**To:** design team
**Subject:** kick-off, ride-on electric carrier for wheelchair users

A rental firm at seafronts, parks and old towns wants a battery carrier that a manual wheelchair user boards and drives without leaving the chair. Today these customers need someone to push them. Customers who walk but tire quickly must be able to ride it seated. Riders get five minutes of instruction, so expect knocks, misuse and staff in a hurry.

**Volume and cost:** 200 a year, factory cost at most €7,500.

**Load:** 140 kg, wheelchair included. Chairs are up to 1,000 mm long and 600 mm wide, with footplates up to 380 mm wide. A walking rider may weigh the same 140 kg.

**Boarding:** unaided, from level ground or a 150 mm pavement edge. If there is a slope, it averages no more than 1 in 6 on level ground.

**Driving**
- 10 km/h on the level; climbs 1 in 6 and holds there with the power off
- 1,800 W of drive power, 24 V to suit the firm's chargers
- 5 hours' running on a charge
- turns round within a 2.6 m circle
- the chair stays put in the hardest start or stop

**Size, ready to drive:** at most 1.65 m long, 1.1 m wide and 1.4 m high; at most 180 kg. At least 110 mm of ground clearance between the wheels.

**Surroundings:** outdoors all season, with rain, salt air, strong sun and cobbles. People lean on everything: allow 300 N anywhere on the body and controls.

**Breakdown and service:** with a flat battery the rider must be able to get off, and staff must be able to push the machine away. Staff change batteries and damaged outer parts on site.

**Standard:** EN 12184.

Processes and suppliers are open.

## Design

## What has to be carried

Machine and payload may weigh 165 + 140 = 305 kg. On 1 in 6, with 1% rolling resistance, they need 492 + 30 = 522 N. At a tyre radius of 184 mm that is 48 N m on each of two driven wheels. The other large load is a 140 kg rider on the seat, 1,400 N.

## Boarding and turning

| Question | Option | Result at the brief's limits |
|---|---|---|
| Boarding | Lowering floor | Its lift must raise 140 kg; loses on cost |
| | Ramp at 1 in 12 | 160 mm floor needs 1.92 m; too tall when raised |
| | **One ramp, about 1.1 m** | Upright it is 1,273 mm high |
| Turning | Steered axle, 45° | About a 3.5 m circle |
| | Rear castors | About 304 mm of sweep each side of a 708 mm bay: 1.32 m wide |
| | **Driven front wheels, roller-rimmed rear wheels** | About 2.3 m circle, 961 mm wide |
| Battery | Under the floor | 120 mm blocks lift the floor to 280 mm; 1 in 6 then needs 1.7 m |
| | **In the nose** | Floor stays at 160 mm |

The drives stand beside a 434 mm wide foot well, so the footplates pass between them. The bay is 1,108 mm long. The raised ramp blocks the view behind, so it carries a camera and two obstacle sensors.

## Drives that hold a hill

Each front wheel has a bought power-chair gearmotor: 900 W, 24:1, with a spring brake. It gives 2.8 × 24 × 0.85 = 57 N m against the 48 needed. The brake holds 4 × 24 = 96 N m against 45.

Two 6204 bearings carry each shaft. If one wheel takes half the loaded machine, 1,500 N, the outer bearing sees 1,500 × 57/32 = 2.7 kN, under its static rating of about 6.5 kN. At 130 N m peak, the 6 mm key presses on its hub with 13,000/(30 × 2.5) = 173 MPa, below C45's yield of about 305.

## Rear arms for cobbles

Each 204 mm roller wheel sits between two plates on a trailing arm with 38 mm of travel. The strut's 1,650 N preload acts on a 69 mm lever against 192 mm at the wheel. It therefore holds ride height up to 590 N a wheel; heavier loads use some travel.

## A ramp that lands by its own weight

A 4,000 N self-locking actuator pulls a 76 mm crank. The shortest lever, 47 mm, gives 188 N m. Ramp and bench, estimated at 28 kg centred 0.52 m out, need 143 N m.

The actuator only pulls. Its eye has 20 mm of free travel, so the ground carries the boarding load and the lip can rest on a kerb up to 200 mm high. Two rubber buffers stand on level ground.

The deck is 5 mm 5052 with folded stringers. Its weakest section is the flat sheet beyond them. On a kerb, a 140 kg walker there gives 1,400 × 931 × 194/1,125 = 225 N m, and 225,000/2,800 = 80 MPa against a yield of 193. In 3 mm sheet it would be 220 MPa, which is too much.

Two welded edges, 40 mm high and 660 mm apart, keep a chair's wheels on the deck as far as the lip. Their welds can soften the sheet to a yield of about 65 MPa. With the edges, the same section sees only 225,000/6,000 = 38 MPa; where they end, 1,400 × 987 × 138/1,125 = 170 N m gives 170,000/2,800 = 61 MPa. The lip, at most 40 mm above level ground, has no edges.

## A seat inside the ramp

The bench folds into a pan in the ramp and costs the bay no length. Its prop closes the pan. In use, toes on the two cranks stand on the floor above a cross member. A rider on the front edge loads each toe with 1,400 × 484/(2 × 75) = 4.5 kN; the actuator carries none of this.

## What 200 a year allows

An injection mould for a 1.35 m side shell might cost €150,000, or €250 a shell over 600 machines. Vacuum forming needs only a simple tool.

| Pieces | Material | Process | Demand on shape |
|---|---|---|---|
| Frame tubes, plates | S235, S355 | Sawn or laser cut, welded | Pilots and shoulders locate pins |
| Rails, cross bar | S235 tube, 30 × 2 | Bent | One 60 mm radius |
| Floor, ramp, bench | 5052-H32 | Laser cut, bent | Aligned holes drilled after bending |
| Shells, liners, nose, bumper | ASA, 3 mm | Vacuum formed, routed | Draft, rounded edges |
| Small mounts, housings | ASA, PA12 | Printed or sintered | No tooling |
| Shafts, hubs, axles | C45 | Turned | Stock keys and bearings |
| Joystick clamps | 6063-T6 | Sawn from extrusion | Constant section |
| Headlight bezels | ABS | Turned | Round cup, sawn mouth |

The side members are 40 × 30 × 2 tube. If all 1,400 N stands over a retractor's bolt holes in one 40 × 20 × 2 cross member, it sees 1,400 × 247 × 467/714/988 = 229 MPa. Against a yield of 235 that leaves too little for bumps: its wall must be thicker.

Strong sun can warm the dark side shell by 50 °C and lengthen it by 752 × 0.00009 × 50 = 3.4 mm between its outermost screws on the frame. Their oversize holes allow only 2.55 mm, and the liners' less; both need slots.

## Power, controls and cables

Two 1.4 kWh lithium blocks weigh 20.4 kg. Lead-acid at 35 Wh/kg would weigh 81 kg and break the mass limit. Rebuilt car cells, a power-chair controller and a stock ramp actuator keep cost down.

A joystick beside the right rail steers. The stop button opens the supplies to the drives and ramp without software, and the brakes fall in. Sensors prevent driving with the ramp open. Three pulls in the foot well free the two brakes and let the ramp sink without power.

Joystick leads run inside the rail and rear leads inside the side walls. The ramp lead has a free loop round its hinge.

In the hardest start, 2 × 130/0.184 = 1,413 N moves 305 kg, so the 140 kg payload pulls with 650 N. Four 5 kN retractors hold the chair.

Each kind of rider has a lap belt. The one for the bench is bolted to the rear posts. A chair's wheels would stand in its way, so the chair's belt starts between them, from anchors under the two retractors on the rear cross member.

## Assembly and service

Weld and coat the frame, then fit floor, drives, actuator, liners, belts, ramp and rear arms. Electrics, bumper, nose and side shells follow, then the joystick. The batteries go in last.

With the front band and cross bar off and its leads unplugged, the nose comes off whole with six screws. For a battery change, open the lid, pull the plugs and ease four deck screws; the blocks then slide through a door into the bay.

## Check against the brief

- **200 a year:** about four a week suit the chosen processes; hours to be worked out.
- **€7,500:** not costed; a priced parts list is needed. Formed panels, stock drives and rebuilt cells serve it.
- **Payload, 140 kg:** the worked sections stay below yield, two by under a tenth; impact and fatigue to be tested.
- **Chairs:** missed at the joystick; the rest to be tested. The bay is about 630 mm wide between the front liner screws and the foot well 434 mm, but the joystick's stop button stands 241 mm from the middle, about 690 mm above the floor, where it may meet an armrest. A 600 mm chair needs 300 mm there, so the joystick box must move out over the rail. The full 1,200 × 700 mm ISO 7193 envelope does not fit.
- **Walking rider:** bench to be tested at 1,400 N.
- **Unaided boarding:** missed at the chair's restraints; the rest to be tested. The rider must reach the keypad over the side to lower the ramp, hook on four retractors, and draw up both halves of a belt from the floor behind the chair. Those behind are out of a seated rider's reach: a self-closing docking catch and belt ends beside the armrests must be worked out.
- **Boarding slope:** met, about 1 in 7 on average. The last 130 mm slopes at 14°.
- **150 mm pavement edge:** reach met, up to 200 mm; strength not shown. Where the ramp's edges end, the sheet sees 61 MPa under a 140 kg rider's weight, and their welds can leave it a yield of only about 65. The stringers must run on past the edges' ends before the impact of steps there is tested.
- **10 km/h:** to be tested. It needs 3,460 motor rpm at light load; the rated 3,100 gives 9 km/h. If it falls short, 21.5:1 gears would do, and still give 51 N m.
- **1 in 6:** torque and brake hold met by calculation; wet grip to be tested, once the front wheels' load uphill is worked out with a rider on the bench.
- **1,800 W, 24 V:** met; whether the firm's chargers suit lithium blocks, 29.4 V when full, is to be tested.
- **5 hours:** to be tested. The pack allows 2,849/5 = 570 W on average.
- **2.6 m circle:** met, about 2.3 m.
- **Chair restraint:** 650 N against 5 kN retractors; to be tested.
- **Size:** met, 1,486 × 961 × 1,273 mm against 1,650 × 1,100 × 1,400.
- **180 kg:** to be weighed. The design mass is 165 kg; latch, stick bracket and rear arms add more.
- **110 mm clearance between wheels:** missed. The frame clears 130 mm at ride height, but the arm plates just inside the rear wheels clear only 74 mm. These must end ahead of the wheels, and outer plates with stub axles be worked out to carry them alone. With the rear struts at their stops the frame too clears only 130 − 38 = 92 mm; stronger springs must hold it up.
- **Weather, cobbles:** missed at the screws, panel holes and rear struts; the rest to be tested. Blackened screws rust in salt air and need a zinc-flake coat. The rear struts reach their stops at about 2,380 × 75/206 = 870 N a wheel, and a 140 kg rider on the bench uses most of that; the stronger springs must leave travel for bumps.
- **300 N lean:** missed at the top of the raised ramp, where a rearward push loads the 4,000 N actuator with 300 × 1,125/47 = 7.2 kN. A latch between ramp and frame must take this push, and open both from the keypad and by the ramp's pull. Elsewhere to be tested. Pressed down at the joystick, it puts about 1.1 kN on each of two screws in printed ASA; pushed sideways at the knob, over 2 kN. The stick needs a metal bracket to its bar, with the box only as a cover.
- **Flat battery:** manual releases provided, but missed facing downhill; the rest to be tested. Facing down 1 in 6, the raised ramp's weight lies ahead of its hinge and it won't sink: a spring must start it.
- **On-site service:** bolted outer assemblies and sliding batteries provided; times to be tested.
- **EN 12184:** to be tested.

Trade-offs: this is no kerb climber, because the small rear wheels are only towed. The arm covers hang 11 mm above the road, and the strut can touch their openings near full bump; for cobbles, the hems must be raised and the openings widened.

The CAD model below still lacks these changes, which hold up its release: ramp latch, starting spring and stringers; joystick bracket and position; rear arms, springs and covers; cross members; panel slots; screw coating; chair docking and belt.

design.py (build123d, millimetres) builds the pieces and their assembly, and ends with product, the parts list, where each made piece names the folder of its shop programs. Its other words: bodies: what moves as one, the first standing still; joins: how the copies of a body hold; joints: a tree, each at 0 in the pose drawn; stops: copies that meet at the end of a range; loops: pins that close a linkage; couples: gears, screws, belts and cables; rolls: how it runs on the floor; springs: their two ends; cables: drawn only; order: each copy with the way it comes from, and how far; show: about six seconds of the product at work; along: threaded on before the wire is fixed; bends: pressed aside as the other moves; seat: steadied by a rider; carries: the load of its use; yearly: how many are made in a year; spec: the ratings, loads, sizes and flows of such a product; drives: what moves each axis; tools: tool points with their payload. Part 1 of 4:

FILE: design.py
"""Ride-on electric carrier for a wheelchair user. x forward from the front axle, y to the left, z up from the floor."""
import functools
import math

from build123d import *


# ---- Axes
AXLE_Z, TRACK, TYRE_W, RIM_D = 184, 776, 80, 203  # tyre 3.00-8
REAR_AXLE, REAR_D, REAR_Y, REAR_W = (-934, 102), 204, 431, 52
ARM_PIVOT, ARM_RANGE = (-742, 195), (0, 11)
STRUT_FOOT, STRUT_LENGTH, STRUT_LEAN, STRUT_Y = (-826, 190), 200, 32, 415.5
RAMP_HINGE, RAMP_SWING, KERB_SWING, RAMP_DROP = (-982, 148), 97, 87, 7  # open on level ground, and on a kerb; it sinks RAMP_DROP further where the ground falls away
CRANK_R, ACTUATOR_EYE, ACTUATOR_Y, LUG_T, FLOAT = 76, (-448, 196), 372, 4, 20  # FLOAT: lost motion between the actuator's rod and its eye
STICK, STICK_DROP, STICK_TILT = (-357, -300, 880), 8, 20  # the stick turns STICK_DROP under its flange

# ---- Formed panels: corners are (x, z, radius); heights are distances from the middle of the vehicle
WALL, GLOSS, DRAFT, SKIRT = 3, 2, 3, 12  # SKIRT: how far a forming tool runs on past the panel's rim
BOND, SEAM, FASCIA_AHEAD = 0.15, 0.19, 0.3  # glue lines: on a forming, at its rim, and more behind the fascia
RIM_Y, SHELL_BOTTOM, PANEL_EDGE = 364, 146, 8
CROWN_Y, CROWN_Z, CROWN_R = 452, 390, 3000
UPRIGHT = [(-286, 172, 13), (-552, 548, 170), (-508, 908, 20), (-706, 908, 20), (-857, 600, 110), (-562, 226, 40)]
DOOR = [(-100, 100, 20), (-100, 456, 20), (-640, 581, 20), (-684, 420, 60), (-684, 100, 20)]
DOOR_APEX, DOOR_Y, DOOR_R, DOOR_EDGE = (-560, 150), 441, 2700, 11
SCOOP, SCOOP_DEPTH, SCOOP_SLOPE = [(-292, 140), (-300, 157), (-565, 219), (-622, 140)], 4, 35
TAIL, TAIL_Y = [(-682, 284, 14), (-600, 330, 14), (-700, 622, 14), (-893, 622, 14), (-922, 552, 10), (-1012, 552, 14), (-1012, 468, 14), (-786, 436, 20)], 440
SHELL_BLENDS = (5, 5, 6, 4, 4)  # into arch, foot, tail, upright and tie boss
TAIL_LAMP_Y, TAIL_LEAD_Z = 408, 526
TIE_BOSS, TIE_BOSS_Y = [(-529, 636, 13), (-515, 748, 13), (-580, 748, 13), (-580, 636, 13)], 408
ARCH, LAND_Y, OPENING_R = (-6, 181), 449, 194
ARCH_PROFILE = [(226, LAND_Y, 8), (272, 431, 30), (282, 392, 60)]  # radius, height, blend
FOOT, FOOT_FACE = [(334, 100, 20), (331, 254, 26), (170, 276, 20), (170, 100, 20)], [(200, 446), (270, 423), (338, 376)]
SHELL_RELIEF = [(-1003, 440, 0), (-1003, 478, 9), (-778, 446, 20), (-676, 300, 90), (-676, 130, 0), (-800, 130, 0)]  # open towards the rear arm
RAIL_NOTCHES = [((-740, 884), (-490, 884), 38.5), ((-934, 634), (-880, 580), 46)]  # from, to, diameter of the hole saw
SKIRT_SCREW, SKIRT_SEAT = (-588, 158), 436.9
ARCH_HOLE, SKIRT_HOLE = 6.6, 8.5
FOOT_HEM = [(150, 120), (150, 143), (350, 160), (350, 120)]
INSERT = [(-316, 198, 7), (-591, 560, 150), (-554, 844, 8), (-709, 844, 10), (-834, 600, 100), (-545, 245, 30)]
INSERT_RIDGE = [(215, -2, 0.45, 0.6), (255, 1.5, 0.36, 0.72), (300, 4.5, 0.24, 0.8), (400, 6.5, 0.12, 0.78), (500, 6.5, 0.12, 0.76), (580, 6.5, 0.12, 0.76), (660, 6.5, 0.12, 0.8), (750, 5.5, 0.14, 0.84), (838, -1.5, 0.2, 0.86)]  # z, rise, rear and front crease
STRIP_R, STRIP_ANGLES, STRIP_T = (226, 256), (24, 139), 3
COVER_R, COVER_FLAT_R, COVER_Y, COVER_SCREW_R, COVER_SCREW_ANGLES = 222, 188, 465, 210, (36, 80, 124)
COVER_HEM = [(-240, 149, 0), (-190, 147, 200), (-70, 130, 200), (70, 130, 200), (190, 149, 200), (230, 151, 0)]
COVER_CREASE, REFLECTOR, REFLECTOR_SIZE, REFLECTOR_TILT = (80, 299), (110, 275), (92, 27, 5), -8
LINER = [(-676, 120, 20), (300, 120, 20), (300, 296, 20), (110, 452, 280), (-105, 470, 300), (-549, 560, 12), (-502, 920, 14), (-700, 920, 14), (-838, 622, 14), (-893, 622, 14), (-922, 552, 14), (-1012, 552, 14), (-1012, 468, 14), (-778, 436, 20), (-676, 296, 90)]
LINER_Y, LINER_SWEEP, LINER_BOX, LINER_EDGE = (354, 318), (-490, -250), (186, 162, 866), 7
LINER_RELIEF = [(-64, 145, 0), (-64, 340, 12), (205, 340, 0), (205, 145, 0)]  # round the drive
LINER_NOTCH = [(-696, 145, 0), (-696, 240, 0), (-666, 240, 8), (-666, 145, 0)]  # for the actuator
BUMPER_REAR, BUMPER_BOTTOM, BUMPER_TOP, BUMPER_SLOPE, BUMPER_EDGE = 188, 152, 391, 11, 20
BUMPER_Y, BUMPER_CORNER, BUMPER_BOW, BUMPER_DRAFT = 362.5, 70, 42, 1.5
BUMPER_ROWS = [(125, 394), (205, 411), (238, 412), (248, 407), (420, 403)]  # z, front
BUMPER_OPENING = [(170, 342, 0), (316, 324, 14), (322, 262, 10), (340, 200, 80), (364, 0, 1000)]
NOSE_Z, NOSE_TILT, NOSE_TOP, HOOD_EDGE = 588, 11, 657, 10  # the belt line falls forward
NOSE_BOW, NOSE_BOW_R, NOSE_TAPER = 52, 950, 5.1  # the sides close in by NOSE_TAPER degrees
HOOD_ROWS = [(-SKIRT, -100, 402, 340, 102), (145, -28, 270, 309, 70)]  # height over the belt line, rear, front, half width, corner
HOUSING_ROWS = [(SKIRT, -101, 392.6, 341, 100), (-94, -48, 388, 316, 88), (-99, -43, 384.5, 312, 85), (-185, -12, 381, 304, 80)]
HOUSING_DEPTH, HOUSING_MOUTH = 165, 278
LID, LID_T = [(46, 293, 12), (255, 268, 62), (308, 0, 900)], 5
LID_GROOVES, GROOVE_PITCH, GROOVE_W, GROOVE_DEPTH, GROOVE_START = 13, 37, 12, 2, 108
LID_SCREW, LID_SEAT_D, HATCH = (66, 259), 20, (104, 240, 232)  # hatch: rear, front, half width
LID_LIFT, GASKET_T, GASKET_W, LID_SPIGOT_D, TONGUE_Y, TONGUE_REACH = 1.4, 2, 10, 10, 120, 8  # the lid squeezes its gasket by 30%
LAP, LAP_T, SIDE_LAP_X, FRONT_LAP_HALF = (-14, 12), 4.5, (0, 250), 100  # strips behind the seam between housing and hood
WING_END, FASCIA_NOTCH = [(160, 332), (58, 299)], [(384, 152), (364, 118), (377, 0)]
EYE_Y, EYE_Z, EYE_D, LAMP_X, LAMP_D = 158, 591, 112, 304, 72
LAMP_SEAT, LAMP_FLANGE_T, LAMP_SCREW_R = -14, 3, 45
FRONT_SENSOR_Z, SENSOR_D = 586, 16
DASH_ROWS, DASH_EDGE = [(-SKIRT, -49, 37, 232), (76, -28, 8, 200)], 9  # height over the hood, rear, front, half width

# ---- Rails and cross bar
TUBE_D, TUBE_WALL, BEND_R, RAIL_Y, RAIL_Z = 30, 2, 60, 382, 884
RAIL = [(289, -300, 296), (337, -327, 549), (88, -RAIL_Y, RAIL_Z), (-922, -RAIL_Y, RAIL_Z), (-922, -RAIL_Y, 606), (-330, -369, 380), (-235, -369, 380)]
BAR_X, BAR_TOP, BAR_HALF, BAR_GAP = -37, 1043, 150, 24
BAND_SPAN, BAND_T = (114, 216), 1.5  # along the slanted run, from its top corner
HAND_REST, HAND_REST_SEAM, SLEEVE_X, GRIP_T = (-280, -128), 150, (-724, -500), 4  # the seam lies on top, turned towards the rider
UPRIGHT_SCREWS, UPRIGHT_SCREW_Z, UPRIGHT_BRACKET, BRACKET_SEAT = (-550, -680), 842, (26, 36, 14), 3
CAP = [(-890, 620, 0), (-935, 640, 20), (-975, 657, 22), (-1004, 628, 22), (-1002, 580, 10), (-930, 548, 0), (-910, 548, 0)]
CLAMP_T, CLAMP_GAP, CAP_LENGTH, CAP_SCREWS, CLAMP_THREAD = 20, 0.5, 35, [(-9, -26), (9, -26)], (5, 12)
BAR_CLAMP, BAR_CLAMP_EDGE, BAR_CLAMP_SCREWS = [(46, -21, 12), (46, 32, 14), (22, 72, 12), (-22, 72, 12), (-46, 32, 14), (-46, -21, 12)], 10, [(-25, 28), (25, 28)]
BRACKET_CLAMPS, REAR_CLAMP = [(-213, -178), (62, 108), (224, 280)], (-451, -373)  # along the top run, then twice along the slant
BRACKET_BELLY, BRACKET_SKIN = [(0, -248, 4), (-120, -78, 14), (-207, -75, 3)], 4
ARM_BAR, ARM_BAR_SIZE, ARM_BAR_DROP = (-425, -150), (20, 16), 51  # from the rail's top corner
ARM_BAR_SCREWS, BOX_SCREWS = (-415, -395, -185, -162), (-350, -315)
BOX, KEYPAD, STOP_BUTTON = (-398, -205, -344, -256, 822, 880), (-262, 84, 56), (-300, 851)

# ---- Frame
SILL, SILL_Y, SILL_Z, SILL_X = (30, 40, 2), 372, 150, (-1010, -195)
CROSS, FLOOR_Z, FLOOR_T = (40, 20, 2), 160, 3
BAY_CROSS_X, NOSE_CROSS_X = (-915, -690, -455, -215), (-80, 80, 250)
PLATE_T, DRIVE_Y, REAR_PLATE_Y = 6, 321, 387
DRIVE_PLATE = [(-235, 157, 0), (-194.8, 157, 0), (-194.8, 137, 0), (275, 137, 10), (320, 200, 10), (320, 316, 8), (200, 336, 20), (60, 406, 30), (0, 406, 30), (-135, 380, 30), (-235, 380, 8)]
DRIVE_BOLTS, DRIVE_PILOT, HARNESS_HOLE, HARNESS_D = [(32, 32), (-32, 32), (-32, -32), (32, -32)], 56, (-25, 312), 30
REAR_PLATE = [(-836, 132, 4), (-700, 132, 4), (-700, 380, 22), (-760, 400, 30), (-800, 470, 10), (-836, 470, 4), (-836, 218, 3), (-815, 218, 8), (-815, 179, 8), (-836, 179, 3)]  # notched for the strut axle's screw
BRACE_L, BRACE_Z = 98, 356
POST, POST_X, POST_FOOT, GUSSET = (30, 30, 2), -821, 234, (-846, -796, 161, 310)
KNEE_POST, KNEE_TOP, NOSE_BEAM, NOSE_BEAM_AT = (40, 60, 3), 400, (50, 30, 2), (297, 295)
BULKHEAD_X, BULKHEAD_Y, BULKHEAD_TOP, WING_Y, BULKHEAD_T = (-60, 140), 217, 590, 276, 1.5  # the bay is 1108 long from the shut ramp to the battery door
FLOOR = [(-963, 340, 3), (-937, 340, 3), (-937, 350, 3), (-238, 350, 3), (-238, 319, 3), (-61, 319, 3), (-61, 215, 3), (270, 215, 6)]
FLOOR_SCREWS = [*((x, y) for x in BAY_CROSS_X for y in (-290, 0, 290)), (NOSE_CROSS_X[0], -285), (NOSE_CROSS_X[0], 285)]
TIE_DOWN, TIE_DOWNS = (38, 56, 44), [(x, s * y) for x, y in ((BAY_CROSS_X[0], 110), (NOSE_CROSS_X[0], 246)) for s in (-1, 1)]  # the wheelchair's footplates pass over the rear pair, its castors beside it
BELT, BELT_POST_Z = (48, 84, 18, 2), 425  # width, folded length and height, anchor plate; the bench's belt is bolted to the rear posts
LINER_SCREWS, LINER_POST_Z, RAMP_SENSOR = [(-150, 215), (-120, 310)], 500, (-975, 510)  # the stringer covers the sensor only in the ramp's last degree
BUMPER_SCREWS, NOSE_SCREWS, NOSE_FOOT_SCREWS = [(235, 190), (235, 236)], [(266, 520), (266, 555)], [(292, -22), (292, 22)]
CHARGE_SOCKET, KEY_SWITCH, PULL_STROKE = (250, 430), (246, 490), 34  # y and z on the foot well's wings, where the rider reaches them
PULLS = {"right brake": (-246, 370), "left brake": (246, 370), "ramp": (-246, 450)}
DOORWAY, BATTERY_DOOR = (197, 424), (213, 440)  # half width and top: the battery blocks slide out here, into the bay
DOOR_SCREWS, DOOR_PADS = ([(s * y, z) for s in (-1, 1) for z in (190, 385)] for y in (206, 172))

# ---- Front drive: turned pieces as (diameter, from, to), measured outward from the drive plate's inner face
GEAR_RATIO, MOTOR_Y, MOTOR_DROP, MOTOR_D = 24, 272, 45, 92
HOUSING_OUT, HOUSING_IN = [(55.95, 1, 6), (108, 6, 16), (62, 16, 57)], [(46.99, 1, 17), (41, 17, 35), (46.99, 35, 57)]
SHAFT, SHAFT_KEYS = [(19.98, -86, -3), (26, -3, 3), (20.01, 3, 92)], (-45, 71)
HUB_THREAD, PIN_THREAD = (8, 22), (8, 18)  # diameter, depth
KEY = (6, 6, 36)  # DIN 6885 A
HUB, HUB_BORE = [(28, 49, 50.5), (35, 50.5, 61), (100, 61, 73), (39.9, 73, 93)], [(20, 49, 93)]
WHEEL_BOLT_COUNT, WHEEL_BOLT_R = 5, 37

# ---- Rear arm
ARM_INNER_Y, ARM_INNER_T, ARM_OUTER_Y, ARM_OUTER_T, JOGGLE_X, JOGGLE = 395, 8, (433, 459), 4, -776, 40
ARM_INNER = [(-714, 168, 22), (-714, 224, 22), (-838, 206, 16), (-968, 106, 20), (-934, 66, 20), (-826, 158, 60)]
ARM_COVER = [(-700, 256), (-1052, 256), (-1052, 232), (-1003, 152, 9), (-1016, 124, 40), (-1016, 11, 83), (-848, 11, 83), (-848, 112, 40), (-863, 149, 9), (-700, 149)]  # where it is trimmed
ARM_COVER_BOX, ARM_COVER_FACETS = (-1039, -709, 136, 243), [(-765, 447), (-828, 477)]  # x, x, z, z; x and height of the slanted facet's ends
ARM_COVER_Y, ARM_DISC, ARM_DISC_R, ARM_COVER_SCREW, STRUT_WAY_D = 404, (-932, 95), 84, (-918, 179), 54
ROLLERS, ROLLER_D, ROLLER_L, ROLLER_ROW = 18, 19, 23, 13

# ---- Ramp and bench
RAMP_X, RAMP_T, RAMP_HALF, RAMP_FOOT, RAMP_STEP, LIP_HALF, LIP_LENGTH, LIP_ANGLE = -970, 3, 346, 140, 1143, 331, 130, 7
RAMP_DECK_T, RAMP_EDGE = 5, (330, 40, 190, 1135)  # RAMP_T is for ribs, pan and seat; edge: distance from the middle, height, from, to
RAMP_DOTS = [(0, 1028), *((s * y, z) for s in (-1, 1) for y, z in ((158, 1028), (305, 1028), (117, 988), (273, 988), (305, 972), (305, 806)))]
STRINGER = [(176, 72), (240, 72), (1043, 34), (1079, 20)]  # z, depth
CRANK_T, CRANK_BOLTS = 8, [(-994, 235), (-994, 285), (-1020, 200)]
CRANK = [(-1000, 131, 14), (-964, 131, 14), (-964, FLOOR_Z + 3, 2), (-922, FLOOR_Z + 3, 0), (-917, FLOOR_Z, 0), (-897, FLOOR_Z, 2), (-897, 200, 12), (-912, 216, 12), (-978, 216, 16), (-978, 300, 10), (-1010, 300, 10), (-1038, 196, 14)]
BAY_HALF, BAY_Z, BAY_DEPTH, RAMP_LEAD_HOLE = 226, (183, 864), 50, (-1018, 330)
RIB_DEPTH, RAMP_BUFFERS, SEAT_RIB, SEAT_RIB_X = 36, [(-180, 820), (180, 820)], (30, 20, 2), -650
PROP_PIVOT, PROP_ANGLE, PROP_PIN, PROP_HALF, PROP_LENGTH, PROP_SET, PROP_T = (-986, 205), 48, (624, 2), 222, 632, 16, 5
SEAT_HALF, SEAT_RISE, SEAT_DROP, SEAT_FRONT, SEAT_TAIL, PAD_T, BOLT_OFFSET = 204, 17, 12, 26, 28, 6, 17
BACK_X, BACK_TOP, BACK_T, BACK_FLANGE, BENCH_ROD_D = -815, 908, 4, 236, 10
CORD_Y, CORD_LOOP_X, BENCH_SENSOR, BENCH_LEAD_Y = 120, -900, (150, 700), 70  # the latches' release cord, and the sensor that sees the bench stowed
CATCH_AHEAD, CATCH_H = 14, 16  # the magnet that holds the stowed bench, from the seat's front pin
POD, POD_SCREW_Y, POD_SENSOR_Y = (49, 236, 44, 330), 45, 92  # depth, width, height, z

# ---- Battery and electrics
TRAY_X, TRAY_HALF, TRAY_H, TRAY_T, TRAY_FLANGE, TRAY_BOLTS = (142, 266), 197, 240, 1.5, 25, [(x, y) for y in (-97, 97) for x in (165, 210)]
BLOCK, BATTERY_PLUG, TERMINAL_X, TERMINAL_GAP = (120, 194, 238.5), (22, 56, 34), 162, 36
DECK_X, DECK_SCREWS = (144, 279), [(x, y) for x in (160, 222) for y in (-212, 212)]
POWER_MODULE, BMS, CONTACTOR, FUSE = (230, 0), (229, 144), (250, -150), (198, -152)
MODULE_REACH, BMS_REACH, CONTACTOR_REACH, FUSE_REACH = 88, 42, 36, 50  # from each unit's middle to its two screws
BOARD, BOARD_Z, BOARD_HOLES = (150, 104, 1.6), 534, [*((x, y) for x in (-70, 70) for y in (-47, 47)), (6, -31), (6, 31)]
PLUGS = {
    "joystick": (-56, 45), "stop": (-41, 45), "right headlight": (-28, 45), "display": (-15, 45), "front sensor": (-1, 45), "left headlight": (13, 45), "bus": (30, 45), "pod": (52, 45),
    "supply": (-58, -43), "actuator": (-36, -44), "contactor": (-20, -44), "right tail lamp": (-7, -44), "right ramp sensor": (12, -44), "left ramp sensor": (36, -44), "left tail lamp": (54, -44),
}
FUSE_STUDS, CONTACTOR_STUDS, BMS_STUDS, STUD_H = [(0, 30), (0, -30), (0, 10), (0, -10)], [(0, 14), (0, -14)], [(-30, -18), (30, -18), (0, 22), (36, 22), (-36, 22)], 8
MODULE_SOCKETS = {"plus": (-20, -18), "minus": (-20, 18), "bus": (-36, 46), "inhibit": (20, 24), **{f"{hand} {what}": (x, s * 64) for s, hand in ((-1, "right"), (1, "left")) for what, x in (("motor", -12), ("brake", 12), ("encoder", 32))}}


def outline(corners, inset=0.0, on=Plane.XY):
    """A face within corners (x, y, radius), moved inward all round by inset."""
    spots = [Vector(c[0], c[1]) for c in corners]
    turn = math.copysign(1, sum(a.cross(b).Z for a, b in zip(spots, spots[1:] + spots[:1])))
    ends, arcs = [], []
    for k, (spot, corner) in enumerate(zip(spots, corners)):
        come, go = (spot - spots[k - 1]).normalized(), (spots[(k + 1) % len(spots)] - spot).normalized()
        angle = math.atan2(come.cross(go).Z, come.dot(go))
        leftward = Vector(-come.Y - go.Y, come.X + go.X).normalized()
        spot += leftward * (turn * inset / math.cos(angle / 2))
        radius = max(corner[2] - inset * turn * math.copysign(1, angle), 0) if len(corner) > 2 and corner[2] else 0
        run = radius * abs(math.tan(angle / 2))
        ends.append((spot - come * run, spot + go * run))
        crest = spot + leftward * math.copysign(radius / math.cos(angle / 2) - radius, angle)
        arcs.append([Edge.make_three_point_arc(ends[-1][0], crest, ends[-1][1])] if run > 1e-6 else [])
    edges = [e for k, arc in enumerate(arcs) for e in (*arc, Edge.make_line(ends[k][1], ends[(k + 1) % len(ends)][0]))]
    face = Face(Wire(edges))
    return on * (face if face.normal_at().Z > 0 else -face)


def symmetric(half):
    """All corners of an outline that is symmetric about the x axis, from those on one side."""
    return [*half, *((c[0], -c[1], *c[2:]) for c in reversed(half) if c[1])]


def polar(centre, radius, degrees):
    return centre[0] + radius * math.cos(math.radians(degrees)), centre[1] + radius * math.sin(math.radians(degrees))


def slab(x0, x1, y0, y1, z0, z1):
    return Solid.make_box(x1 - x0, y1 - y0, z1 - z0, Plane((x0, y0, z0)))


def rod(d, start, end):
    way = Vector(end) - Vector(start)
    return Solid.make_cylinder(d / 2, way.length, Plane(start, z_dir=way))


def level(height):
    return Plane.XY.offset(height)


def mirrored(right_hand):
    """The left-hand piece to a right-hand one."""
    with BuildPart() as piece:
        add(mirror(right_hand, Plane.XZ, mode=Mode.PRIVATE))
    return piece.part


def side(y, x=0.0, z=0.0):
    """On the right side, y from the middle: X forward, Y up, Z outward."""
    return Plane((x, -y, z), x_dir=(1, 0, 0), z_dir=(0, -1, 0)).location


def other(place):
    """The same place on the left side."""
    at = Plane(place)
    flip = lambda v: (v.X, -v.Y, v.Z)
    return Plane(flip(at.origin), x_dir=flip(at.x_dir), z_dir=flip(at.z_dir)).location


def both(*places):
    return [*places, *map(other, places)]


def facing(at, way):
    return Plane(at, z_dir=way).location


def fold(base, start, end, thickness, angle=90, radius=None):
    """The bend of a sheet that lies on base, to the right of start-end, and the plane of the leaf beyond it. The inside radius is one thickness, unless given."""
    a, b = base.from_local_coords(start), base.from_local_coords(end)
    along, up = (b - a).normalized(), base.z_dir * thickness
    inside = base.z_dir * (radius or thickness)
    hinge = Axis(a + up + inside if angle > 0 else a - inside, along * math.copysign(1, angle))
    bend = Solid.revolve(Face(Wire.make_polygon([a, b, b + up, a + up])), abs(angle), hinge)
    turned_by = lambda v: v.rotate(Axis((0, 0, 0), hinge.direction), abs(angle))
    return bend, Plane(hinge.position + turned_by(a - hinge.position), x_dir=along, z_dir=turned_by(base.z_dir))


def holes(spots, d, on=Plane.XY, depth=30):
    """Round holes square to a plane, depth to both sides of it."""
    return [rod(d, on.from_local_coords((*spot, -depth)), on.from_local_coords((*spot, depth))) for spot in spots]


def lathe_profile(steps, chamfer, inside=False):
    """(radius, z) along steps of (diameter, from, to), with a lead-in on each outward corner."""
    corners = [(d / 2, z) for d, z0, z1 in steps for z in (z0, z1)]
    way, points = (-1 if inside else 1), []
    for k, (r, z) in enumerate(corners):
        neighbour = k + 1 if k % 2 else k - 1
        drop = way * (r - corners[neighbour][0]) if 0 <= neighbour < len(corners) else 9
        if drop > 2 * chamfer > 0:
            points += [(r, z - chamfer), (r - way * chamfer, z)] if k % 2 else [(r - way * chamfer, z), (r, z + chamfer)]
        else:
            points.append((r, z))
    return points


def turned(outside, inside=(), chamfer=0.5):
    bore = lathe_profile(inside, chamfer, True) or [(0, outside[0][1]), (0, outside[-1][2])]
    with BuildPart() as piece:
        revolve(outline([*lathe_profile(outside, chamfer), *bore[::-1]], 0, Plane.XZ), axis=Axis.Z)
    return piece.part


def box_tube(size, length):
    """Hollow section along Z, from z = 0."""
    w, h, wall = size
    with BuildPart() as tube:
        with BuildSketch():
            RectangleRounded(w, h, 1.5 * wall)
            RectangleRounded(w - 2 * wall, h - 2 * wall, 0.5 * wall, mode=Mode.SUBTRACT)
        extrude(amount=length)
    return tube.part


def bent_tube(corners):
    with BuildPart() as tube:
        with BuildLine() as path:
            FilletPolyline(*corners, radius=BEND_R)
        with BuildSketch(Plane(corners[0], z_dir=Vector(corners[1]) - Vector(corners[0]))):
            Circle(TUBE_D / 2)
            Circle(TUBE_D / 2 - TUBE_WALL, mode=Mode.SUBTRACT)
        sweep(path=path.wire())
    return tube.part


# ---- Places worked out from the sizes
WHEEL_BOLTS = [polar((0, 0), WHEEL_BOLT_R, 180 + k * 360 / WHEEL_BOLT_COUNT) for k in range(WHEEL_BOLT_COUNT)]
STRUT_HEAD = polar(STRUT_FOOT, STRUT_LENGTH, 90 - STRUT_LEAN)
CRANK_PIN = polar(RAMP_HINGE, CRANK_R, 90 - (RAMP_SWING + RAMP_DROP) / 2)
ACTUATOR_LENGTH = math.dist(ACTUATOR_EYE, CRANK_PIN)
SEAT_PIN = polar(polar(PROP_PIVOT, PROP_PIN[0], 90 - PROP_ANGLE), PROP_PIN[1], 180 - PROP_ANGLE)
SLOT_X = PROP_PIVOT[0] - PROP_PIN[1]
SEAT_LINK = SEAT_PIN[0] - SLOT_X
SLOT_Z = (PROP_PIVOT[1] + PROP_PIN[0] - SEAT_LINK, SEAT_PIN[1])
SLANT = Vector(RAIL[1]) - Vector(RAIL[2])
RAIL_PLANE = Plane(RAIL[2], x_dir=(1, 0, 0), z_dir=SLANT.cross(Vector(1, 0, 0)))
SLANT_ANGLE = -SLANT.get_angle(Vector(1, 0, 0))
BAR_SLOPE = math.degrees(math.atan2(BAR_TOP - RAIL_Z, RAIL_Y - BAR_HALF))
BAR_JOINT = Plane((BAR_X, -RAIL_Y, RAIL_Z)).rotated((BAR_SLOPE, 0, 0)).location
DECK_Z = FLOOR_Z + TRAY_H + TRAY_T
NOSE = Pos(0, 0, NOSE_Z) * Rot(0, NOSE_TILT, 0)
IN_NOSE = NOSE.inverse()
TAIL_X = min(corner[0] for corner in TAIL)
COVER_SCREWS = [polar(ARCH, COVER_SCREW_R, a) for a in COVER_SCREW_ANGLES]
LAMP_SCREWS = [polar((0, 0), LAMP_SCREW_R, 60 + 120 * k) for k in range(3)]


# ======== Body panels. Each has a form: its outer shape as one solid, or that shape moved inward by inset.
def crown(inset):
    """The upright's face, curved from top to bottom."""
    return rod(2 * (CROWN_R - inset), (-1100, CROWN_Z, CROWN_Y - CROWN_R), (400, CROWN_Z, CROWN_Y - CROWN_R))


def crown_height(z):
    return CROWN_Y - CROWN_R + math.sqrt(CROWN_R**2 - (z - CROWN_Z) ** 2)


def door_face(inset):
    return Pos(*DOOR_APEX, DOOR_Y - DOOR_R) * Rot(90, 0, 0) * Solid.make_sphere(DOOR_R - inset)


def pad(corners, face, edge, inset, rim=RIM_Y):
    """A drafted rise from the panel's rim up to a face, with a rounded edge."""
    lean = math.tan(math.radians(DRAFT))
    with BuildPart() as rise:
        extrude(outline(corners, inset - SKIRT * lean, level(rim - SKIRT)), amount=110, taper=DRAFT)
        add(face, mode=Mode.INTERSECT)
        fillet([e for f in rise.faces() if f.normal_at().Z > 0.5 for e in f.edges() if sum(e in g.edges() for g in rise.faces() if g.normal_at().Z > 0.5) == 1], edge - inset)
    return rise.part


def arch_section(inset):
    return outline([(-50, LAND_Y, 0), *ARCH_PROFILE, (ARCH_PROFILE[-1][0] + 6, 320, 0), (-50, 320, 0)], inset)


def arch_dome(inset):
    base = RIM_Y - SKIRT
    with BuildPart() as dome:
        with BuildSketch(Plane((*ARCH, 0), x_dir=(0, -1, 0), z_dir=(-1, 0, 0))):
            add(arch_section(inset))
            add(outline([(0, base), (400, base), (400, 500), (0, 500)]), mode=Mode.INTERSECT)
        revolve(axis=Axis((*ARCH, 0), (0, 0, 1)))
    return dome.part


def scoop(inset):
    """The shallow recess along the door's lower edge, with sloping sides."""
    on_door = [Vector(x, z, DOOR_Y - DOOR_R + math.sqrt(DOOR_R**2 - math.dist((x, z), DOOR_APEX) ** 2)) for x, z in SCOOP]
    with BuildPart() as recess:
        add(slab(-680, -240, 90, 260, 405, 460))
        add(door_face(inset + SCOOP_DEPTH), mode=Mode.SUBTRACT)
        for a, b in zip(on_door, on_door[1:]):
            normal = Vector(0, 0, 1).rotate(Axis((0, 0, 0), b - a), -SCOOP_SLOPE)
            split(bisect_by=Plane(a, z_dir=normal - (b - a) * (normal.dot(b - a) / (b - a).length ** 2)).offset(-inset))
    return recess.part


def rail_notches():
    """Two cuts of a hole saw for each place where the rail passes, so that the shell goes on from the side."""
    return [(Vector(*start, y), Vector(*end, y), d) for start, end, d in RAIL_NOTCHES for y in (RAIL_Y, RIM_Y + 4)]


@functools.cache
def shell_form(inset):
    flat = lambda height: slab(-1100, 400, 0, 1000, 300, height - inset)
    bow = Edge.make_three_point_arc(*((x, 0, y) for x, y in FOOT_FACE))
    foot_face = rod(2 * (bow.radius - inset), bow.arc_center, bow.arc_center + Vector(0, 400, 0))
    with BuildPart() as form:
        add(pad(DOOR, door_face(inset), DOOR_EDGE, inset))
        add(scoop(inset), mode=Mode.SUBTRACT)
        rises = [arch_dome(inset), *(pad(corners, face, PANEL_EDGE, inset) for corners, face in ((FOOT, foot_face), (TAIL, flat(TAIL_Y)), (UPRIGHT, crown(inset)), (TIE_BOSS, flat(TIE_BOSS_Y))))]
        for rise, blend in zip(rises, SHELL_BLENDS):
            add(rise)
            fillet([e for e in form.edges(Select.NEW) if e.bounding_box().max.Z > RIM_Y], blend + inset)
    return form.part


def wheel_opening():
    with BuildSketch() as opening:
        with Locations(ARCH):
            Circle(OPENING_R)
            Rectangle(2 * OPENING_R, ARCH[1] - SHELL_BOTTOM + 26, align=(Align.CENTER, Align.MAX))
        add(outline([(-300, SHELL_BOTTOM - 26), (300, SHELL_BOTTOM - 26), (300, 500), (-300, 500)]), mode=Mode.INTERSECT)
        add(outline(FOOT_HEM))
    return opening.sketch


@functools.cache
def make_side_shell_right():
    """Upright, door panel, wheel arch and tail in one vacuum forming."""
    with BuildPart() as shell:
        add(shell_form(0))
        add(shell_form(WALL), mode=Mode.SUBTRACT)
        add(slab(-1100, 400, SHELL_BOTTOM, 1000, RIM_Y, 500), mode=Mode.INTERSECT)
        extrude(level(RIM_Y - 1) * wheel_opening(), amount=120, mode=Mode.SUBTRACT)
        extrude(outline(SHELL_RELIEF, 0, level(RIM_Y - 1)), amount=120, mode=Mode.SUBTRACT)
        for start, end, d in rail_notches():
            add(rod(d, start, end), mode=Mode.SUBTRACT)
        add([*holes(COVER_SCREWS, ARCH_HOLE, level(LAND_Y), 25), *holes([SKIRT_SCREW], SKIRT_HOLE, level(LAND_Y), 25)], mode=Mode.SUBTRACT)
        add(rod(8, (TAIL_X - 5, TAIL_LEAD_Z, TAIL_LAMP_Y), (TAIL_X + 8, TAIL_LEAD_Z, TAIL_LAMP_Y)), mode=Mode.SUBTRACT)  # tail lamp's lead
    return shell.part


def make_side_shell_left():
    return mirrored(make_side_shell_right())


@functools.cache
def insert_form(rise):
    """The crown with the insert's faceted swell on it, lifted by rise."""
    edge, sections = outline(INSERT, 5), []
    for z, swell, rear, front in INSERT_RIDGE:
        across = (edge & outline([(-900, z - 0.01), (0, z - 0.01), (0, z + 0.01), (-900, z + 0.01)])).bounding_box()
        x0, width, y = across.min.X, across.size.X, crown_height(z) + rise
        creases = [(x0 + share * width, z, y + swell) for share in (front, rear)]
        sections.append(Wire.make_polygon([(x0 - 6, z, y - 4), (x0 + width + 6, z, y - 4), *creases]))
    with BuildPart() as form:
        add(slab(-860, -290, 170, 870, 400, 500))
        add(crown(-rise), mode=Mode.INTERSECT)
        add(Solid.make_loft(sections))
    return form.part


@functools.cache
def make_boomerang_insert_right():
    with BuildPart() as insert:
        extrude(outline(INSERT, 0, level(405)), amount=80)
        add(insert_form(BOND + GLOSS), mode=Mode.INTERSECT)
        add(insert_form(BOND), mode=Mode.SUBTRACT)
    return insert.part


def make_boomerang_insert_left():
    return mirrored(make_boomerang_insert_right())


def strip_outline():
    """About the arch's centre, symmetric about the Y axis."""
    half = (STRIP_ANGLES[1] - STRIP_ANGLES[0]) / 2
    with BuildSketch() as sector:
        Circle(STRIP_R[1])
        Circle(STRIP_R[0], mode=Mode.SUBTRACT)
        add(outline([(0, 0), polar((0, 0), 600, 90 - half), polar((0, 0), 600, 90 + half)]), mode=Mode.INTERSECT)
    return sector.face()


def strip_form(rise):
    with BuildPart() as form:
        add(Pos(-ARCH[0], -ARCH[1]) * arch_dome(-rise))
        split(bisect_by=level(415))
    return form.part


def make_arch_strip():
    with BuildPart() as strip:
        extrude(level(420) * strip_outline(), amount=50)
        add(strip_form(STRIP_T), mode=Mode.INTERSECT)
        add(strip_form(0), mode=Mode.SUBTRACT)
    return strip.part


@functools.cache
def cover_form(inset):
    profile = [(-50, COVER_Y, 0), (COVER_FLAT_R, COVER_Y, 8), (COVER_FLAT_R + 14, LAND_Y + WALL, 2), (300, LAND_Y + WALL, 0), (300, 420, 0), (-50, 420, 0)]
    facet = Plane((*COVER_CREASE, COVER_Y - inset)).rotated((0, 0, REFLECTOR_TILT - 3))
    with BuildPart() as form:
        with BuildSketch(Plane((*ARCH, 0), x_dir=(0, -1, 0), z_dir=(-1, 0, 0))):
            add(outline(profile, inset))
            add(outline([(0, LAND_Y - SKIRT), (280, LAND_Y - SKIRT), (280, 500), (0, 500)]), mode=Mode.INTERSECT)
        revolve(axis=Axis((*ARCH, 0), (0, 0, 1)))
        add(facet.location * Rot(-3, 0, 0) * slab(-400, 400, -20, 140, 0, 40), mode=Mode.SUBTRACT)
    return form.part


def cover_outline():
    with BuildSketch() as disc:
        with Locations(ARCH):
            Circle(COVER_R)
        add(outline([*COVER_HEM, (230, 450, 0), (-240, 450, 0)]), mode=Mode.INTERSECT)
    return disc.sketch


@functools.cache
def make_wheel_cover_right():
    with BuildPart() as cover:
        extrude(level(LAND_Y - 2) * cover_outline(), amount=30)
        add(cover_form(0), mode=Mode.INTERSECT)
        add(cover_form(WALL), mode=Mode.SUBTRACT)
        with Locations(*((*spot, LAND_Y) for spot in COVER_SCREWS)):
            Cylinder(ARCH_HOLE / 2, 20, mode=Mode.SUBTRACT)
    return cover.part


def make_wheel_cover_left():
    return mirrored(make_wheel_cover_right())


@functools.cache
def liner_form(inset):
    """Z points into the bay, so heights are negative."""
    sweep = [(-1100, -LINER_Y[0], 0), (LINER_SWEEP[0], -LINER_Y[0], 600), (LINER_SWEEP[1] - 20, -LINER_Y[1], 500), (400, -LINER_Y[1], 0), (400, -420, 0), (-1100, -420, 0)]
    with BuildPart() as face:
        extrude(outline(sweep, inset, Plane.XZ), amount=-1000)
    return pad(LINER, face.part, LINER_EDGE, inset, -RIM_Y)


def liner_screws():
    return [*((x, UPRIGHT_SCREW_Z, LINER_Y[0], 5.5) for x in UPRIGHT_SCREWS), (POST_X, LINER_POST_Z, LINER_Y[0], 5.5), *((*spot, LINER_Y[1], 5.5) for spot in LINER_SCREWS)]


@functools.cache
def make_liner_left():
    """Closes the side shell towards the bay, and its top edge is the sill and the hump over the wheel."""
    front, bottom, top = LINER_BOX
    with BuildPart() as liner:
        add(liner_form(0))
        add(liner_form(WALL), mode=Mode.SUBTRACT)
        add(slab(-1100, front, bottom, top, SEAM - RIM_Y, 0), mode=Mode.INTERSECT)
        for relief in (LINER_RELIEF, LINER_NOTCH, SHELL_RELIEF):
            extrude(outline(relief, 0, level(-RIM_Y - 1)), amount=80, mode=Mode.SUBTRACT)
        for x, z, y, d in (*liner_screws(), (*RAMP_SENSOR, LINER_Y[0], 12.5)):
            add(rod(d, (x, z, -y - 10), (x, z, -y + 5)), mode=Mode.SUBTRACT)
    return liner.part


def make_liner_right():
    return mirrored(make_liner_left())


@functools.cache
def bumper_form(inset):
    rear = BUMPER_REAR - SKIRT
    half = lambda x: BUMPER_Y - (x - BUMPER_REAR) * math.tan(math.radians(BUMPER_DRAFT))
    plans = [outline(symmetric([(100, half(100), 0), (front - BUMPER_BOW + 8, half(front - BUMPER_BOW + 8), BUMPER_CORNER), (front + 8, 0, 1200)]), inset * 1.02, level(z)) for z, front in BUMPER_ROWS]
    top = Plane((BUMPER_REAR, 0, BUMPER_TOP)).rotated((0, BUMPER_SLOPE, 0)).offset(-inset)
    with BuildPart() as form:
        loft(plans, ruled=True)
        split(bisect_by=top, keep=Keep.BOTTOM)
        split(bisect_by=Plane.YZ.offset(rear))
        fillet([e for e in form.faces().filter_by(top).sort_by(Axis.Z)[-1].edges() if e.center().X > rear + 1], BUMPER_EDGE - inset)
        split(bisect_by=Plane((rear, 0, BUMPER_BOTTOM - 22)).rotated((0, -DRAFT, 0)))
    return form.part


@functools.cache
def make_bumper():
    with BuildPart() as bumper:
        add(bumper_form(0))
        add(bumper_form(WALL), mode=Mode.SUBTRACT)
        add(slab(BUMPER_REAR, 500, -400, 400, BUMPER_BOTTOM, 500), mode=Mode.INTERSECT)
        extrude(outline(symmetric(BUMPER_OPENING), 0, level(340)), amount=80, mode=Mode.SUBTRACT)
        for x, z in BUMPER_SCREWS:
            add(rod(5.5, (x, -400, z), (x, 400, z)), mode=Mode.SUBTRACT)
    return bumper.part


def nose_plan(row, inset, front_lean, rear_lean):
    """The nose's outline at one height. Walls that lean move inward by more than inset."""
    z, rear, front, half, corner = row
    on_side = lambda x, radius: (x, half - (x - rear) * math.tan(math.radians(NOSE_TAPER)), radius)
    tip = front + 14 - inset * (front_lean - 1)
    return outline(symmetric([on_side(rear + inset * (rear_lean - 1), 24), on_side(tip - NOSE_BOW, corner), (tip, 0, NOSE_BOW_R)]), inset * 1.01, level(z))


@functools.cache
def hood_form(inset):
    top = Plane(IN_NOSE * Pos(0, 0, NOSE_TOP - inset))
    with BuildPart() as form:
        loft([nose_plan(row, inset, 1.29, 1.09) for row in HOOD_ROWS], ruled=True)
        split(bisect_by=top, keep=Keep.BOTTOM)
        fillet(form.faces().filter_by(top).sort_by(Axis.Z)[-1].edges(), HOOD_EDGE - inset)
    return form.part


FACE_OPENINGS = [(-EYE_Y, EYE_Z, EYE_D), (EYE_Y, EYE_Z, EYE_D), (0, FRONT_SENSOR_Z, SENSOR_D)]


def face_openings():
    """Headlight and sensor openings, along the direction of travel."""
    return [IN_NOSE * rod(d, (LAMP_X - 24, y, z), (420, y, z)) for y, z, d in FACE_OPENINGS]


def on_hood(corners):
    """Corners on the hood's top, in the nose's own frame."""
    return [(*tuple((IN_NOSE * Pos(c[0], c[1], NOSE_TOP)).position)[:2], *c[2:]) for c in corners]


HATCH_CORNERS = symmetric([(HATCH[0], HATCH[2], 20), (HATCH[1], HATCH[2], 40)])


def hatch_outline():
    return outline(on_hood(HATCH_CORNERS))


HOOD_HOLES = [*((LID_SCREW[0], s * LID_SCREW[1], LID_SPIGOT_D + 0.5) for s in (-1, 1)), (-5, 0, 12)]  # lid bosses, display lead


@functools.cache
def make_nose_hood():
    with BuildPart() as hood:
        add(hood_form(0))
        add(hood_form(WALL), mode=Mode.SUBTRACT)
        split(bisect_by=level(SEAM))
        extrude(level(40) * hatch_outline(), amount=120, mode=Mode.SUBTRACT)
        add(face_openings(), mode=Mode.SUBTRACT)
        for x, y, d in HOOD_HOLES:
            add(IN_NOSE * rod(d, (x, y, NOSE_TOP - 8), (x, y, NOSE_TOP + 2)), mode=Mode.SUBTRACT)
    return hood.part


def wing_cut():
    """What is trimmed off behind the left wing."""
    (x0, y0), (x1, y1) = WING_END
    return [(20, 360, 0), (x0 + 3 * (360 - y0), 360, 0), (x1, y1 - 4, 0), (20, y1 - 4, 0)]


def fascia_form(rise):
    return Pos(FASCIA_AHEAD, 0, 0) * hood_form(-BOND - rise)


def fascia_cuts():
    """What is trimmed off the fascia: all behind its top edge and wings, and the notch in its chin."""
    corner, apex = on_hood([(LID[1][0] + 2, LID[1][1] + 2, LID[1][2]), (LID[2][0] + 2, 0, LID[2][2])])
    behind = symmetric([*wing_cut()[:3], corner, apex])
    chin = symmetric([(420, FASCIA_NOTCH[0][1] + 40, 0), (*FASCIA_NOTCH[0], 0), (*FASCIA_NOTCH[1], 12), (*FASCIA_NOTCH[2], 800)])
    return [outline(behind), outline(chin)]


@functools.cache
def make_fascia():
    with BuildPart() as fascia:
        add(fascia_form(GLOSS))
        add(fascia_form(0), mode=Mode.SUBTRACT)
        add(slab(30, 500, -400, 400, SEAM, 200), mode=Mode.INTERSECT)
        for cut in fascia_cuts():
            extrude(level(-1) * cut, amount=160, mode=Mode.SUBTRACT)
        add(face_openings(), mode=Mode.SUBTRACT)
    return fascia.part


@functools.cache
def housing_form(inset):
    with BuildPart() as form:
        loft([nose_plan((z + (inset * 0.3 if -100 < z < 0 else 0), *rest), inset, 1, 1.1) for z, *rest in HOUSING_ROWS], ruled=True)
    return form.part


def housing_mouth():
    return outline(symmetric([(-130, HOUSING_MOUTH, 0), (40, HOUSING_MOUTH, 0)]))


@functools.cache
def make_nose_housing():
    with BuildPart() as housing:
        add(housing_form(0))
        add(housing_form(WALL), mode=Mode.SUBTRACT)
        add(slab(-200, 500, -400, 400, -HOUSING_DEPTH, 0), mode=Mode.INTERSECT)
        extrude(level(1) * housing_mouth(), amount=-200, mode=Mode.SUBTRACT)
    return housing.part


def lap_strip(x0, x1, y0, y1):
    """Bonded behind the seam: the hood comes down on it as on a cone, and both rims get a lap joint.."""
    halves = []
    for form, z0, z1 in ((housing_form, LAP[0], 0), (hood_form, 0, LAP[1])):
        with BuildPart() as half:
            add(slab(x0, x1, y0, y1, z0, z1))
            add(form(WALL + BOND), mode=Mode.INTERSECT)
            add(form(WALL + BOND + LAP_T), mode=Mode.SUBTRACT)
        halves.append(half.part)
    with BuildPart() as strip:
        add(halves)
    return strip.part


def make_side_lap_right():
    return lap_strip(*SIDE_LAP_X, -400, -200)


def make_side_lap_left():
    return mirrored(make_side_lap_right())


def make_front_lap():
    return lap_strip(300, 450, -FRONT_LAP_HALF, FRONT_LAP_HALF)


def make_lid_gasket():
    """Closed-cell foam round the hatch, bonded to the hood.."""
    with BuildPart() as gasket:
        extrude(outline(HATCH_CORNERS, -2 - GASKET_W), amount=GASKET_T)
        extrude(outline(HATCH_CORNERS, -2), amount=GASKET_T, mode=Mode.SUBTRACT)
    return gasket.part


def make_lid_tongue():
    """Bonded under the lid."""
    under = -LID_LIFT - WALL - 0.05
    with BuildPart() as tongue:
        extrude(outline([(-30, 0), (-4, 0), (-4, under, 1), (3, under), (TONGUE_REACH, under - 2), (TONGUE_REACH, under - 5), (-30, under - 5)], 0, Plane.XZ), amount=20, both=True)
    return tongue.part


def lid_grooves():
    """Each groove's y and its front end, which follows the lid's bow."""
    ys = [(k - (LID_GROOVES - 1) / 2) * GROOVE_PITCH for k in range(LID_GROOVES)]
    return [(y, round(LID[2][0] - 34 - y * y / 1200)) for y in ys]


def make_nose_lid():
    with BuildPart() as lid:
        extrude(outline(symmetric(LID)), amount=LID_T)
        with BuildSketch(level(LID_T)):
            for y, front in lid_grooves():
                with Locations(((GROOVE_START + front) / 2, y)):
                    SlotCenterToCenter(front - GROOVE_START, GROOVE_W)
        extrude(amount=-GROOVE_DEPTH, mode=Mode.SUBTRACT)
        with Locations(*((LID_SCREW[0], s * LID_SCREW[1], LID_T) for s in (-1, 1))):
            CounterBoreHole(5.5 / 2, LID_SEAT_D / 2, GROOVE_DEPTH)
    return lid.part


@functools.cache
def dash_form(inset):
    plans = [outline(symmetric([(rear, half, 16), (front, half, 16)]), inset * 1.05, level(z)) for z, rear, front, half in DASH_ROWS]
    with BuildPart() as form:
        loft(plans, ruled=True)
        split(bisect_by=level(DASH_ROWS[1][0] - 0.5 - inset), keep=Keep.BOTTOM)
        fillet(form.edges().group_by(Axis.Z)[-1], DASH_EDGE - inset)
    return form.part


def display_plane():
    """The middle of the dash pod's face towards the driver."""
    (z0, x0, *_), (z1, x1, *_) = DASH_ROWS
    return Plane(((x0 + x1) / 2, 0, (z0 + z1) / 2), x_dir=(0, -1, 0), z_dir=(z0 - z1, 0, x1 - x0)).shift_origin((x0 + (x1 - x0) * 0.55, 0, z0 + (z1 - z0) * 0.55))


def make_dash_pod():
    with BuildPart() as pod:
        add(dash_form(0))
        add(dash_form(WALL), mode=Mode.SUBTRACT)
        split(bisect_by=level(SEAM))
        with Locations(display_plane()):
            Cylinder(6, 12, mode=Mode.SUBTRACT)  # display lead
    return pod.part


BEZEL_OUT = [(EYE_D - 0.3, LAMP_SEAT), (EYE_D - 0.3, 64)]  # diameter and distance ahead of the lamp's face
BEZEL_IN = [(LAMP_D + 0.3, LAMP_SEAT), (LAMP_D + 0.3, 0), (84, 3), (EYE_D - 8, 30), (EYE_D - 6, 64)]
BEZEL_MOUTH, BEZEL_SLANT, BEZEL_TURN = 28, 30, 14  # the mouth leans back with the fascia, and is turned outward


def make_bezel():
    """A deep cup along Z, into whose back the headlight is screwed; its mouth is lowest towards +X."""
    with BuildPart() as bezel:
        revolve(outline([(d / 2, z) for d, z in (*BEZEL_OUT, *BEZEL_IN[::-1])], 0, Plane.XZ), axis=Axis.Z)
        split(bisect_by=level(BEZEL_MOUTH).rotated((0, BEZEL_SLANT, 0)), keep=Keep.BOTTOM)
        add(holes(LAMP_SCREWS, 3.3, level(LAMP_SEAT), 13), mode=Mode.SUBTRACT)
    return bezel.part


@functools.cache
def arm_cover_form(inset):
    """Two faceted pads, and a shallow dome over the wheel."""
    (x0, x1, z0, z1), ((facet_x0, low), (facet_x1, high)), base = ARM_COVER_BOX, ARM_COVER_FACETS, ARM_COVER_Y - SKIRT
    slanted = Plane((facet_x1, 0, high), z_dir=(high - low, 0, facet_x0 - facet_x1))
    shoulder = Plane((0, z1 - 29, high), z_dir=(0, 22, 26))
    pads = []
    for front, top, facets in ((x1, low, []), (facet_x0 + 20, high, [slanted, shoulder])):
        with BuildPart() as rise:
            rear, edge = (x0, 0) if facets else (facet_x1, 0.2)
            extrude(outline([(rear, z0), (front, z0), (front, z1 - edge), (rear, z1 - edge)], inset, level(base)), amount=top - inset - base, taper=DRAFT)
            for facet in facets:
                split(bisect_by=facet.offset(-inset), keep=Keep.BOTTOM)
            fillet([e for e in rise.edges() if e.bounding_box().max.Z > base + 1], 6 - inset)
        pads.append(rise.part)
    with BuildPart() as form:
        with BuildSketch(Plane((*ARM_DISC, 0), x_dir=(0, -1, 0), z_dir=(-1, 0, 0))):
            add(outline([(-50, high - 1), (ARM_DISC_R - 18, high - 1, 40), (ARM_DISC_R + 14, high - 14, 12), (ARM_DISC_R + 20, base - 20), (-50, base - 20)], inset))
            add(outline([(0, base), (200, base), (200, 500), (0, 500)]), mode=Mode.INTERSECT)
        revolve(axis=Axis((*ARM_DISC, 0), (0, 0, 1)))
        add(pads[1])
        fillet([e for e in form.edges(Select.NEW) if e.bounding_box().max.Z > base + 1], 5 + inset)
        add(pads[0])
    return form.part


def strut_way():
    """The hole saw's path through the arm cover's top."""
    return [Vector(*polar(STRUT_FOOT, reach, 90 - STRUT_LEAN), STRUT_Y - 2) for reach in (95, 25)]

@functools.cache
def make_arm_cover_right():
    with BuildPart() as cover:
        extrude(outline(ARM_COVER, 0, level(ARM_COVER_Y)), amount=90)
        add(arm_cover_form(0), mode=Mode.INTERSECT)
        add(arm_cover_form(WALL), mode=Mode.SUBTRACT)
        add(rod(STRUT_WAY_D, *strut_way()), mode=Mode.SUBTRACT)
        for spot, d in ((REAR_AXLE, 14.5), (ARM_COVER_SCREW, 6.6), (ARM_PIVOT, 17)):
            add(holes([spot], d, level(460), 25), mode=Mode.SUBTRACT)
    return cover.part


def make_arm_cover_left():
    return mirrored(make_arm_cover_right())


# ======== Printed fittings of the body
def make_shoulder_cap_right():
    """Covers the corner where the rail dives into the tail."""
    with BuildPart() as cap:
        extrude(outline(CAP, 0, level(RIM_Y + 1)), amount=TAIL_Y - RIM_Y - 3)
        fillet([e for e in cap.edges().group_by(Axis.Z)[-1] if e.center().X < CAP[5][0] or e.center().Y > CAP[0][1]], 7)
        extrude(outline([(-945, 572, 4), (-945, 640, 4), (-975, 648, 14), (-997, 625, 14), (-996, 586, 6)], 0, level(RIM_Y)), amount=62, mode=Mode.SUBTRACT)
        extrude(outline(TAIL, 0, level(RIM_Y)), amount=TAIL_Y - RIM_Y, taper=DRAFT, mode=Mode.SUBTRACT)
        add(slab(RAIL[3][0] - 17, -870, 562, 670, RIM_Y, RAIL_Y + 17), mode=Mode.SUBTRACT)
        add(slab(-1100, CAP[0][0] - 4, CAP[5][1] + 6, 700, RIM_Y, TAIL_Y), mode=Mode.INTERSECT)
    return cap.part


def make_shoulder_cap_left():
    return mirrored(make_shoulder_cap_right())


def make_upright_boss():
    """Bonded into the head of the upright."""
    foot = LINER_Y[0] + WALL
    with BuildPart() as boss:
        add(rod(18, (0, 0, 0), (0, 0, 70)))
        add(Pos(0, -UPRIGHT_SCREW_Z, -foot) * crown(WALL + BOND), mode=Mode.INTERSECT)
        add(holes([(0, 0)], 3.8, depth=20), mode=Mode.SUBTRACT)
    return boss.part


def make_upright_bracket():
    """The small wedge under each screw at the head of an upright; Z points into the bay."""
    width, height, proud = UPRIGHT_BRACKET
    with BuildPart() as bracket:
        extrude(outline([(-height / 2, 0), (height / 2, 0), (height / 2 - 9, proud, 2), (9 - height / 2, proud, 2)], 0, Plane.YZ), amount=width / 2, both=True)
        with Locations((0, 0, proud)):
            CounterBoreHole(5.5 / 2, 6, proud - BRACKET_SEAT)
    return bracket.part


def make_deck_filler_right():
    """Closes the bumper's top between the nose, the hump and the rail."""
    plan = [(BUMPER_REAR + 1, -294), (BUMPER_REAR + 1, -340), (286, -326.5), (286, -280)]
    with BuildPart() as filler:
        extrude(outline([(BUMPER_REAR + 1, -294), (BUMPER_REAR + 1, -347), (286, -338), (286, -280)], 0, level(340)), amount=60)
        add(bumper_form(WALL), mode=Mode.INTERSECT)
        add(extrude(outline(plan, 0, level(340)), amount=60, mode=Mode.PRIVATE) & bumper_form(0))
        split(bisect_by=Plane((BUMPER_REAR, 0, BUMPER_TOP)).rotated((0, BUMPER_SLOPE, 0)).offset(-2 * WALL - 1))
    return filler.part


def make_deck_filler_left():
    return mirrored(make_deck_filler_right())


def bumper_side(x):
    return BUMPER_Y - (x - BUMPER_REAR) * math.tan(math.radians(BUMPER_DRAFT))


def make_bumper_block():
    """Fills the room between drive plate and bumper."""
    (x, z0), (_, z1) = BUMPER_SCREWS
    with BuildPart() as block:
        with BuildSketch():
            SlotCenterToCenter(z1 - z0, 22, rotation=90)
        extrude(amount=40)
        split(bisect_by=Plane((0, 0, bumper_side(x) - WALL - BOND - DRIVE_Y - PLATE_T)).rotated((0, BUMPER_DRAFT, 0)), keep=Keep.BOTTOM)
        add(holes([(0, s * (z1 - z0) / 2) for s in (-1, 1)], 5.5, depth=50), mode=Mode.SUBTRACT)
    return block.part


def make_nose_mount_right():
    """Bonded into the nose housing."""
    x = BULKHEAD_X[0] + BULKHEAD_T
    with BuildPart() as mount:
        add(slab(x, x + 26, -322, -NOSE_SCREWS[0][0] + 10, NOSE_SCREWS[0][1] - 2 - 8, NOSE_SCREWS[1][1] + 10))
        add(NOSE * housing_form(WALL), mode=Mode.INTERSECT)
        add(holes([(-y, z) for y, z in NOSE_SCREWS], 3.8, Plane.YZ.offset(x), 21), mode=Mode.SUBTRACT)
    return mount.part


def make_nose_mount_left():
    return mirrored(make_nose_mount_right())


def make_nose_foot():
    """Carries the nose's front on the nose beam, screwed from below."""
    z = NOSE_BEAM_AT[1] + NOSE_BEAM[1] / 2
    with BuildPart() as foot:
        add(slab(310, 347, -34, 34, 360, 410))
        add(NOSE * housing_form(WALL), mode=Mode.INTERSECT)
        add(slab(310, 322, -34, 34, z, 400))
        add(slab(280, 320, -34, 34, z, z + 22))
        add(holes(NOSE_FOOT_SCREWS, 3.8, level(z), 19), mode=Mode.SUBTRACT)
    return foot.part


def make_lid_boss():
    """Bonded under the hood, with a threaded insert."""
    return turned([(24, -8, 0), (LID_SPIGOT_D, 0, WALL + LID_LIFT)], [(6, -8, WALL + LID_LIFT)], 0.3)


# ======== Rails and what is clamped to them
RAIL_LEAD_X, RAIL_LEAD_D, RAIL_LEAD_DIP = -294, 14, 26  # the joystick's cables enter the right rail here


@functools.cache
def make_rail_left():
    return mirrored(bent_tube(RAIL))


def make_rail_right():
    with BuildPart() as rail:
        add(bent_tube(RAIL))
        add(rod(RAIL_LEAD_D, (RAIL_LEAD_X, -RAIL_Y, RAIL_Z), (RAIL_LEAD_X, *polar((-RAIL_Y, RAIL_Z), 20, -RAIL_LEAD_DIP))), mode=Mode.SUBTRACT)
    return rail.part


def cross_bar_corners():
    y, z = polar((-RAIL_Y, RAIL_Z), BAR_GAP, BAR_SLOPE)
    return [(0, y, z), (0, -BAR_HALF, BAR_TOP), (0, BAR_HALF, BAR_TOP), (0, -y, z)]


def make_cross_bar():
    return bent_tube(cross_bar_corners())


def bar_clamp_half():
    """X along the rail, Y along the cross bar, split at Z = 0."""
    with BuildPart() as half:
        extrude(outline(BAR_CLAMP, 0, level(CLAMP_GAP / 2)), amount=CLAMP_T)
        fillet(half.edges().group_by(Axis.Z)[-1], BAR_CLAMP_EDGE)
        for start, end in BAR_CLAMP_GROOVES:
            add(rod(TUBE_D, start, end), mode=Mode.SUBTRACT)
    return half.part


BAR_CLAMP_GROOVES, BAR_CLAMP_THREAD, BAR_CLAMP_SEAT = [((-56, 0, 0), (56, 0, 0)), ((0, 82, 0), (0, 0, 0))], (6, 12), (11, 10)  # the seat's diameter and height


def make_bar_clamp():
    with BuildPart() as clamp:
        add(bar_clamp_half())
        add(holes(BAR_CLAMP_SCREWS, BAR_CLAMP_THREAD[0], depth=BAR_CLAMP_THREAD[1]), mode=Mode.SUBTRACT)
    return clamp.part


def make_bar_clamp_cap():
    d, seat = BAR_CLAMP_SEAT
    with BuildPart() as cap:
        add(bar_clamp_half())
        add(holes(BAR_CLAMP_SCREWS, 6.6), mode=Mode.SUBTRACT)
        add(holes(BAR_CLAMP_SCREWS, d, level(seat + 20), 20), mode=Mode.SUBTRACT)
    return cap.part


def slant(along, across, radius=0):
    """A corner beside the rail's slanted run, in the rail's plane."""
    return (*polar(polar((0, 0), along, SLANT_ANGLE), across, SLANT_ANGLE + 90), radius)


def clamp_places():
    """The four clamps of the joystick mount, in the rail's plane."""
    top, *slanted = BRACKET_CLAMPS
    return [*(Pos(sum(span) / 2, 0) for span in (REAR_CLAMP, top)), *(Rot(0, 0, SLANT_ANGLE) * Pos(sum(span) / 2, 0) for span in slanted)]


def clamp_threads(spots):
    return holes(spots, CLAMP_THREAD[0], depth=CLAMP_THREAD[1])


BRACKET_TURN = -32  # it lies on its plate turned back by this angle
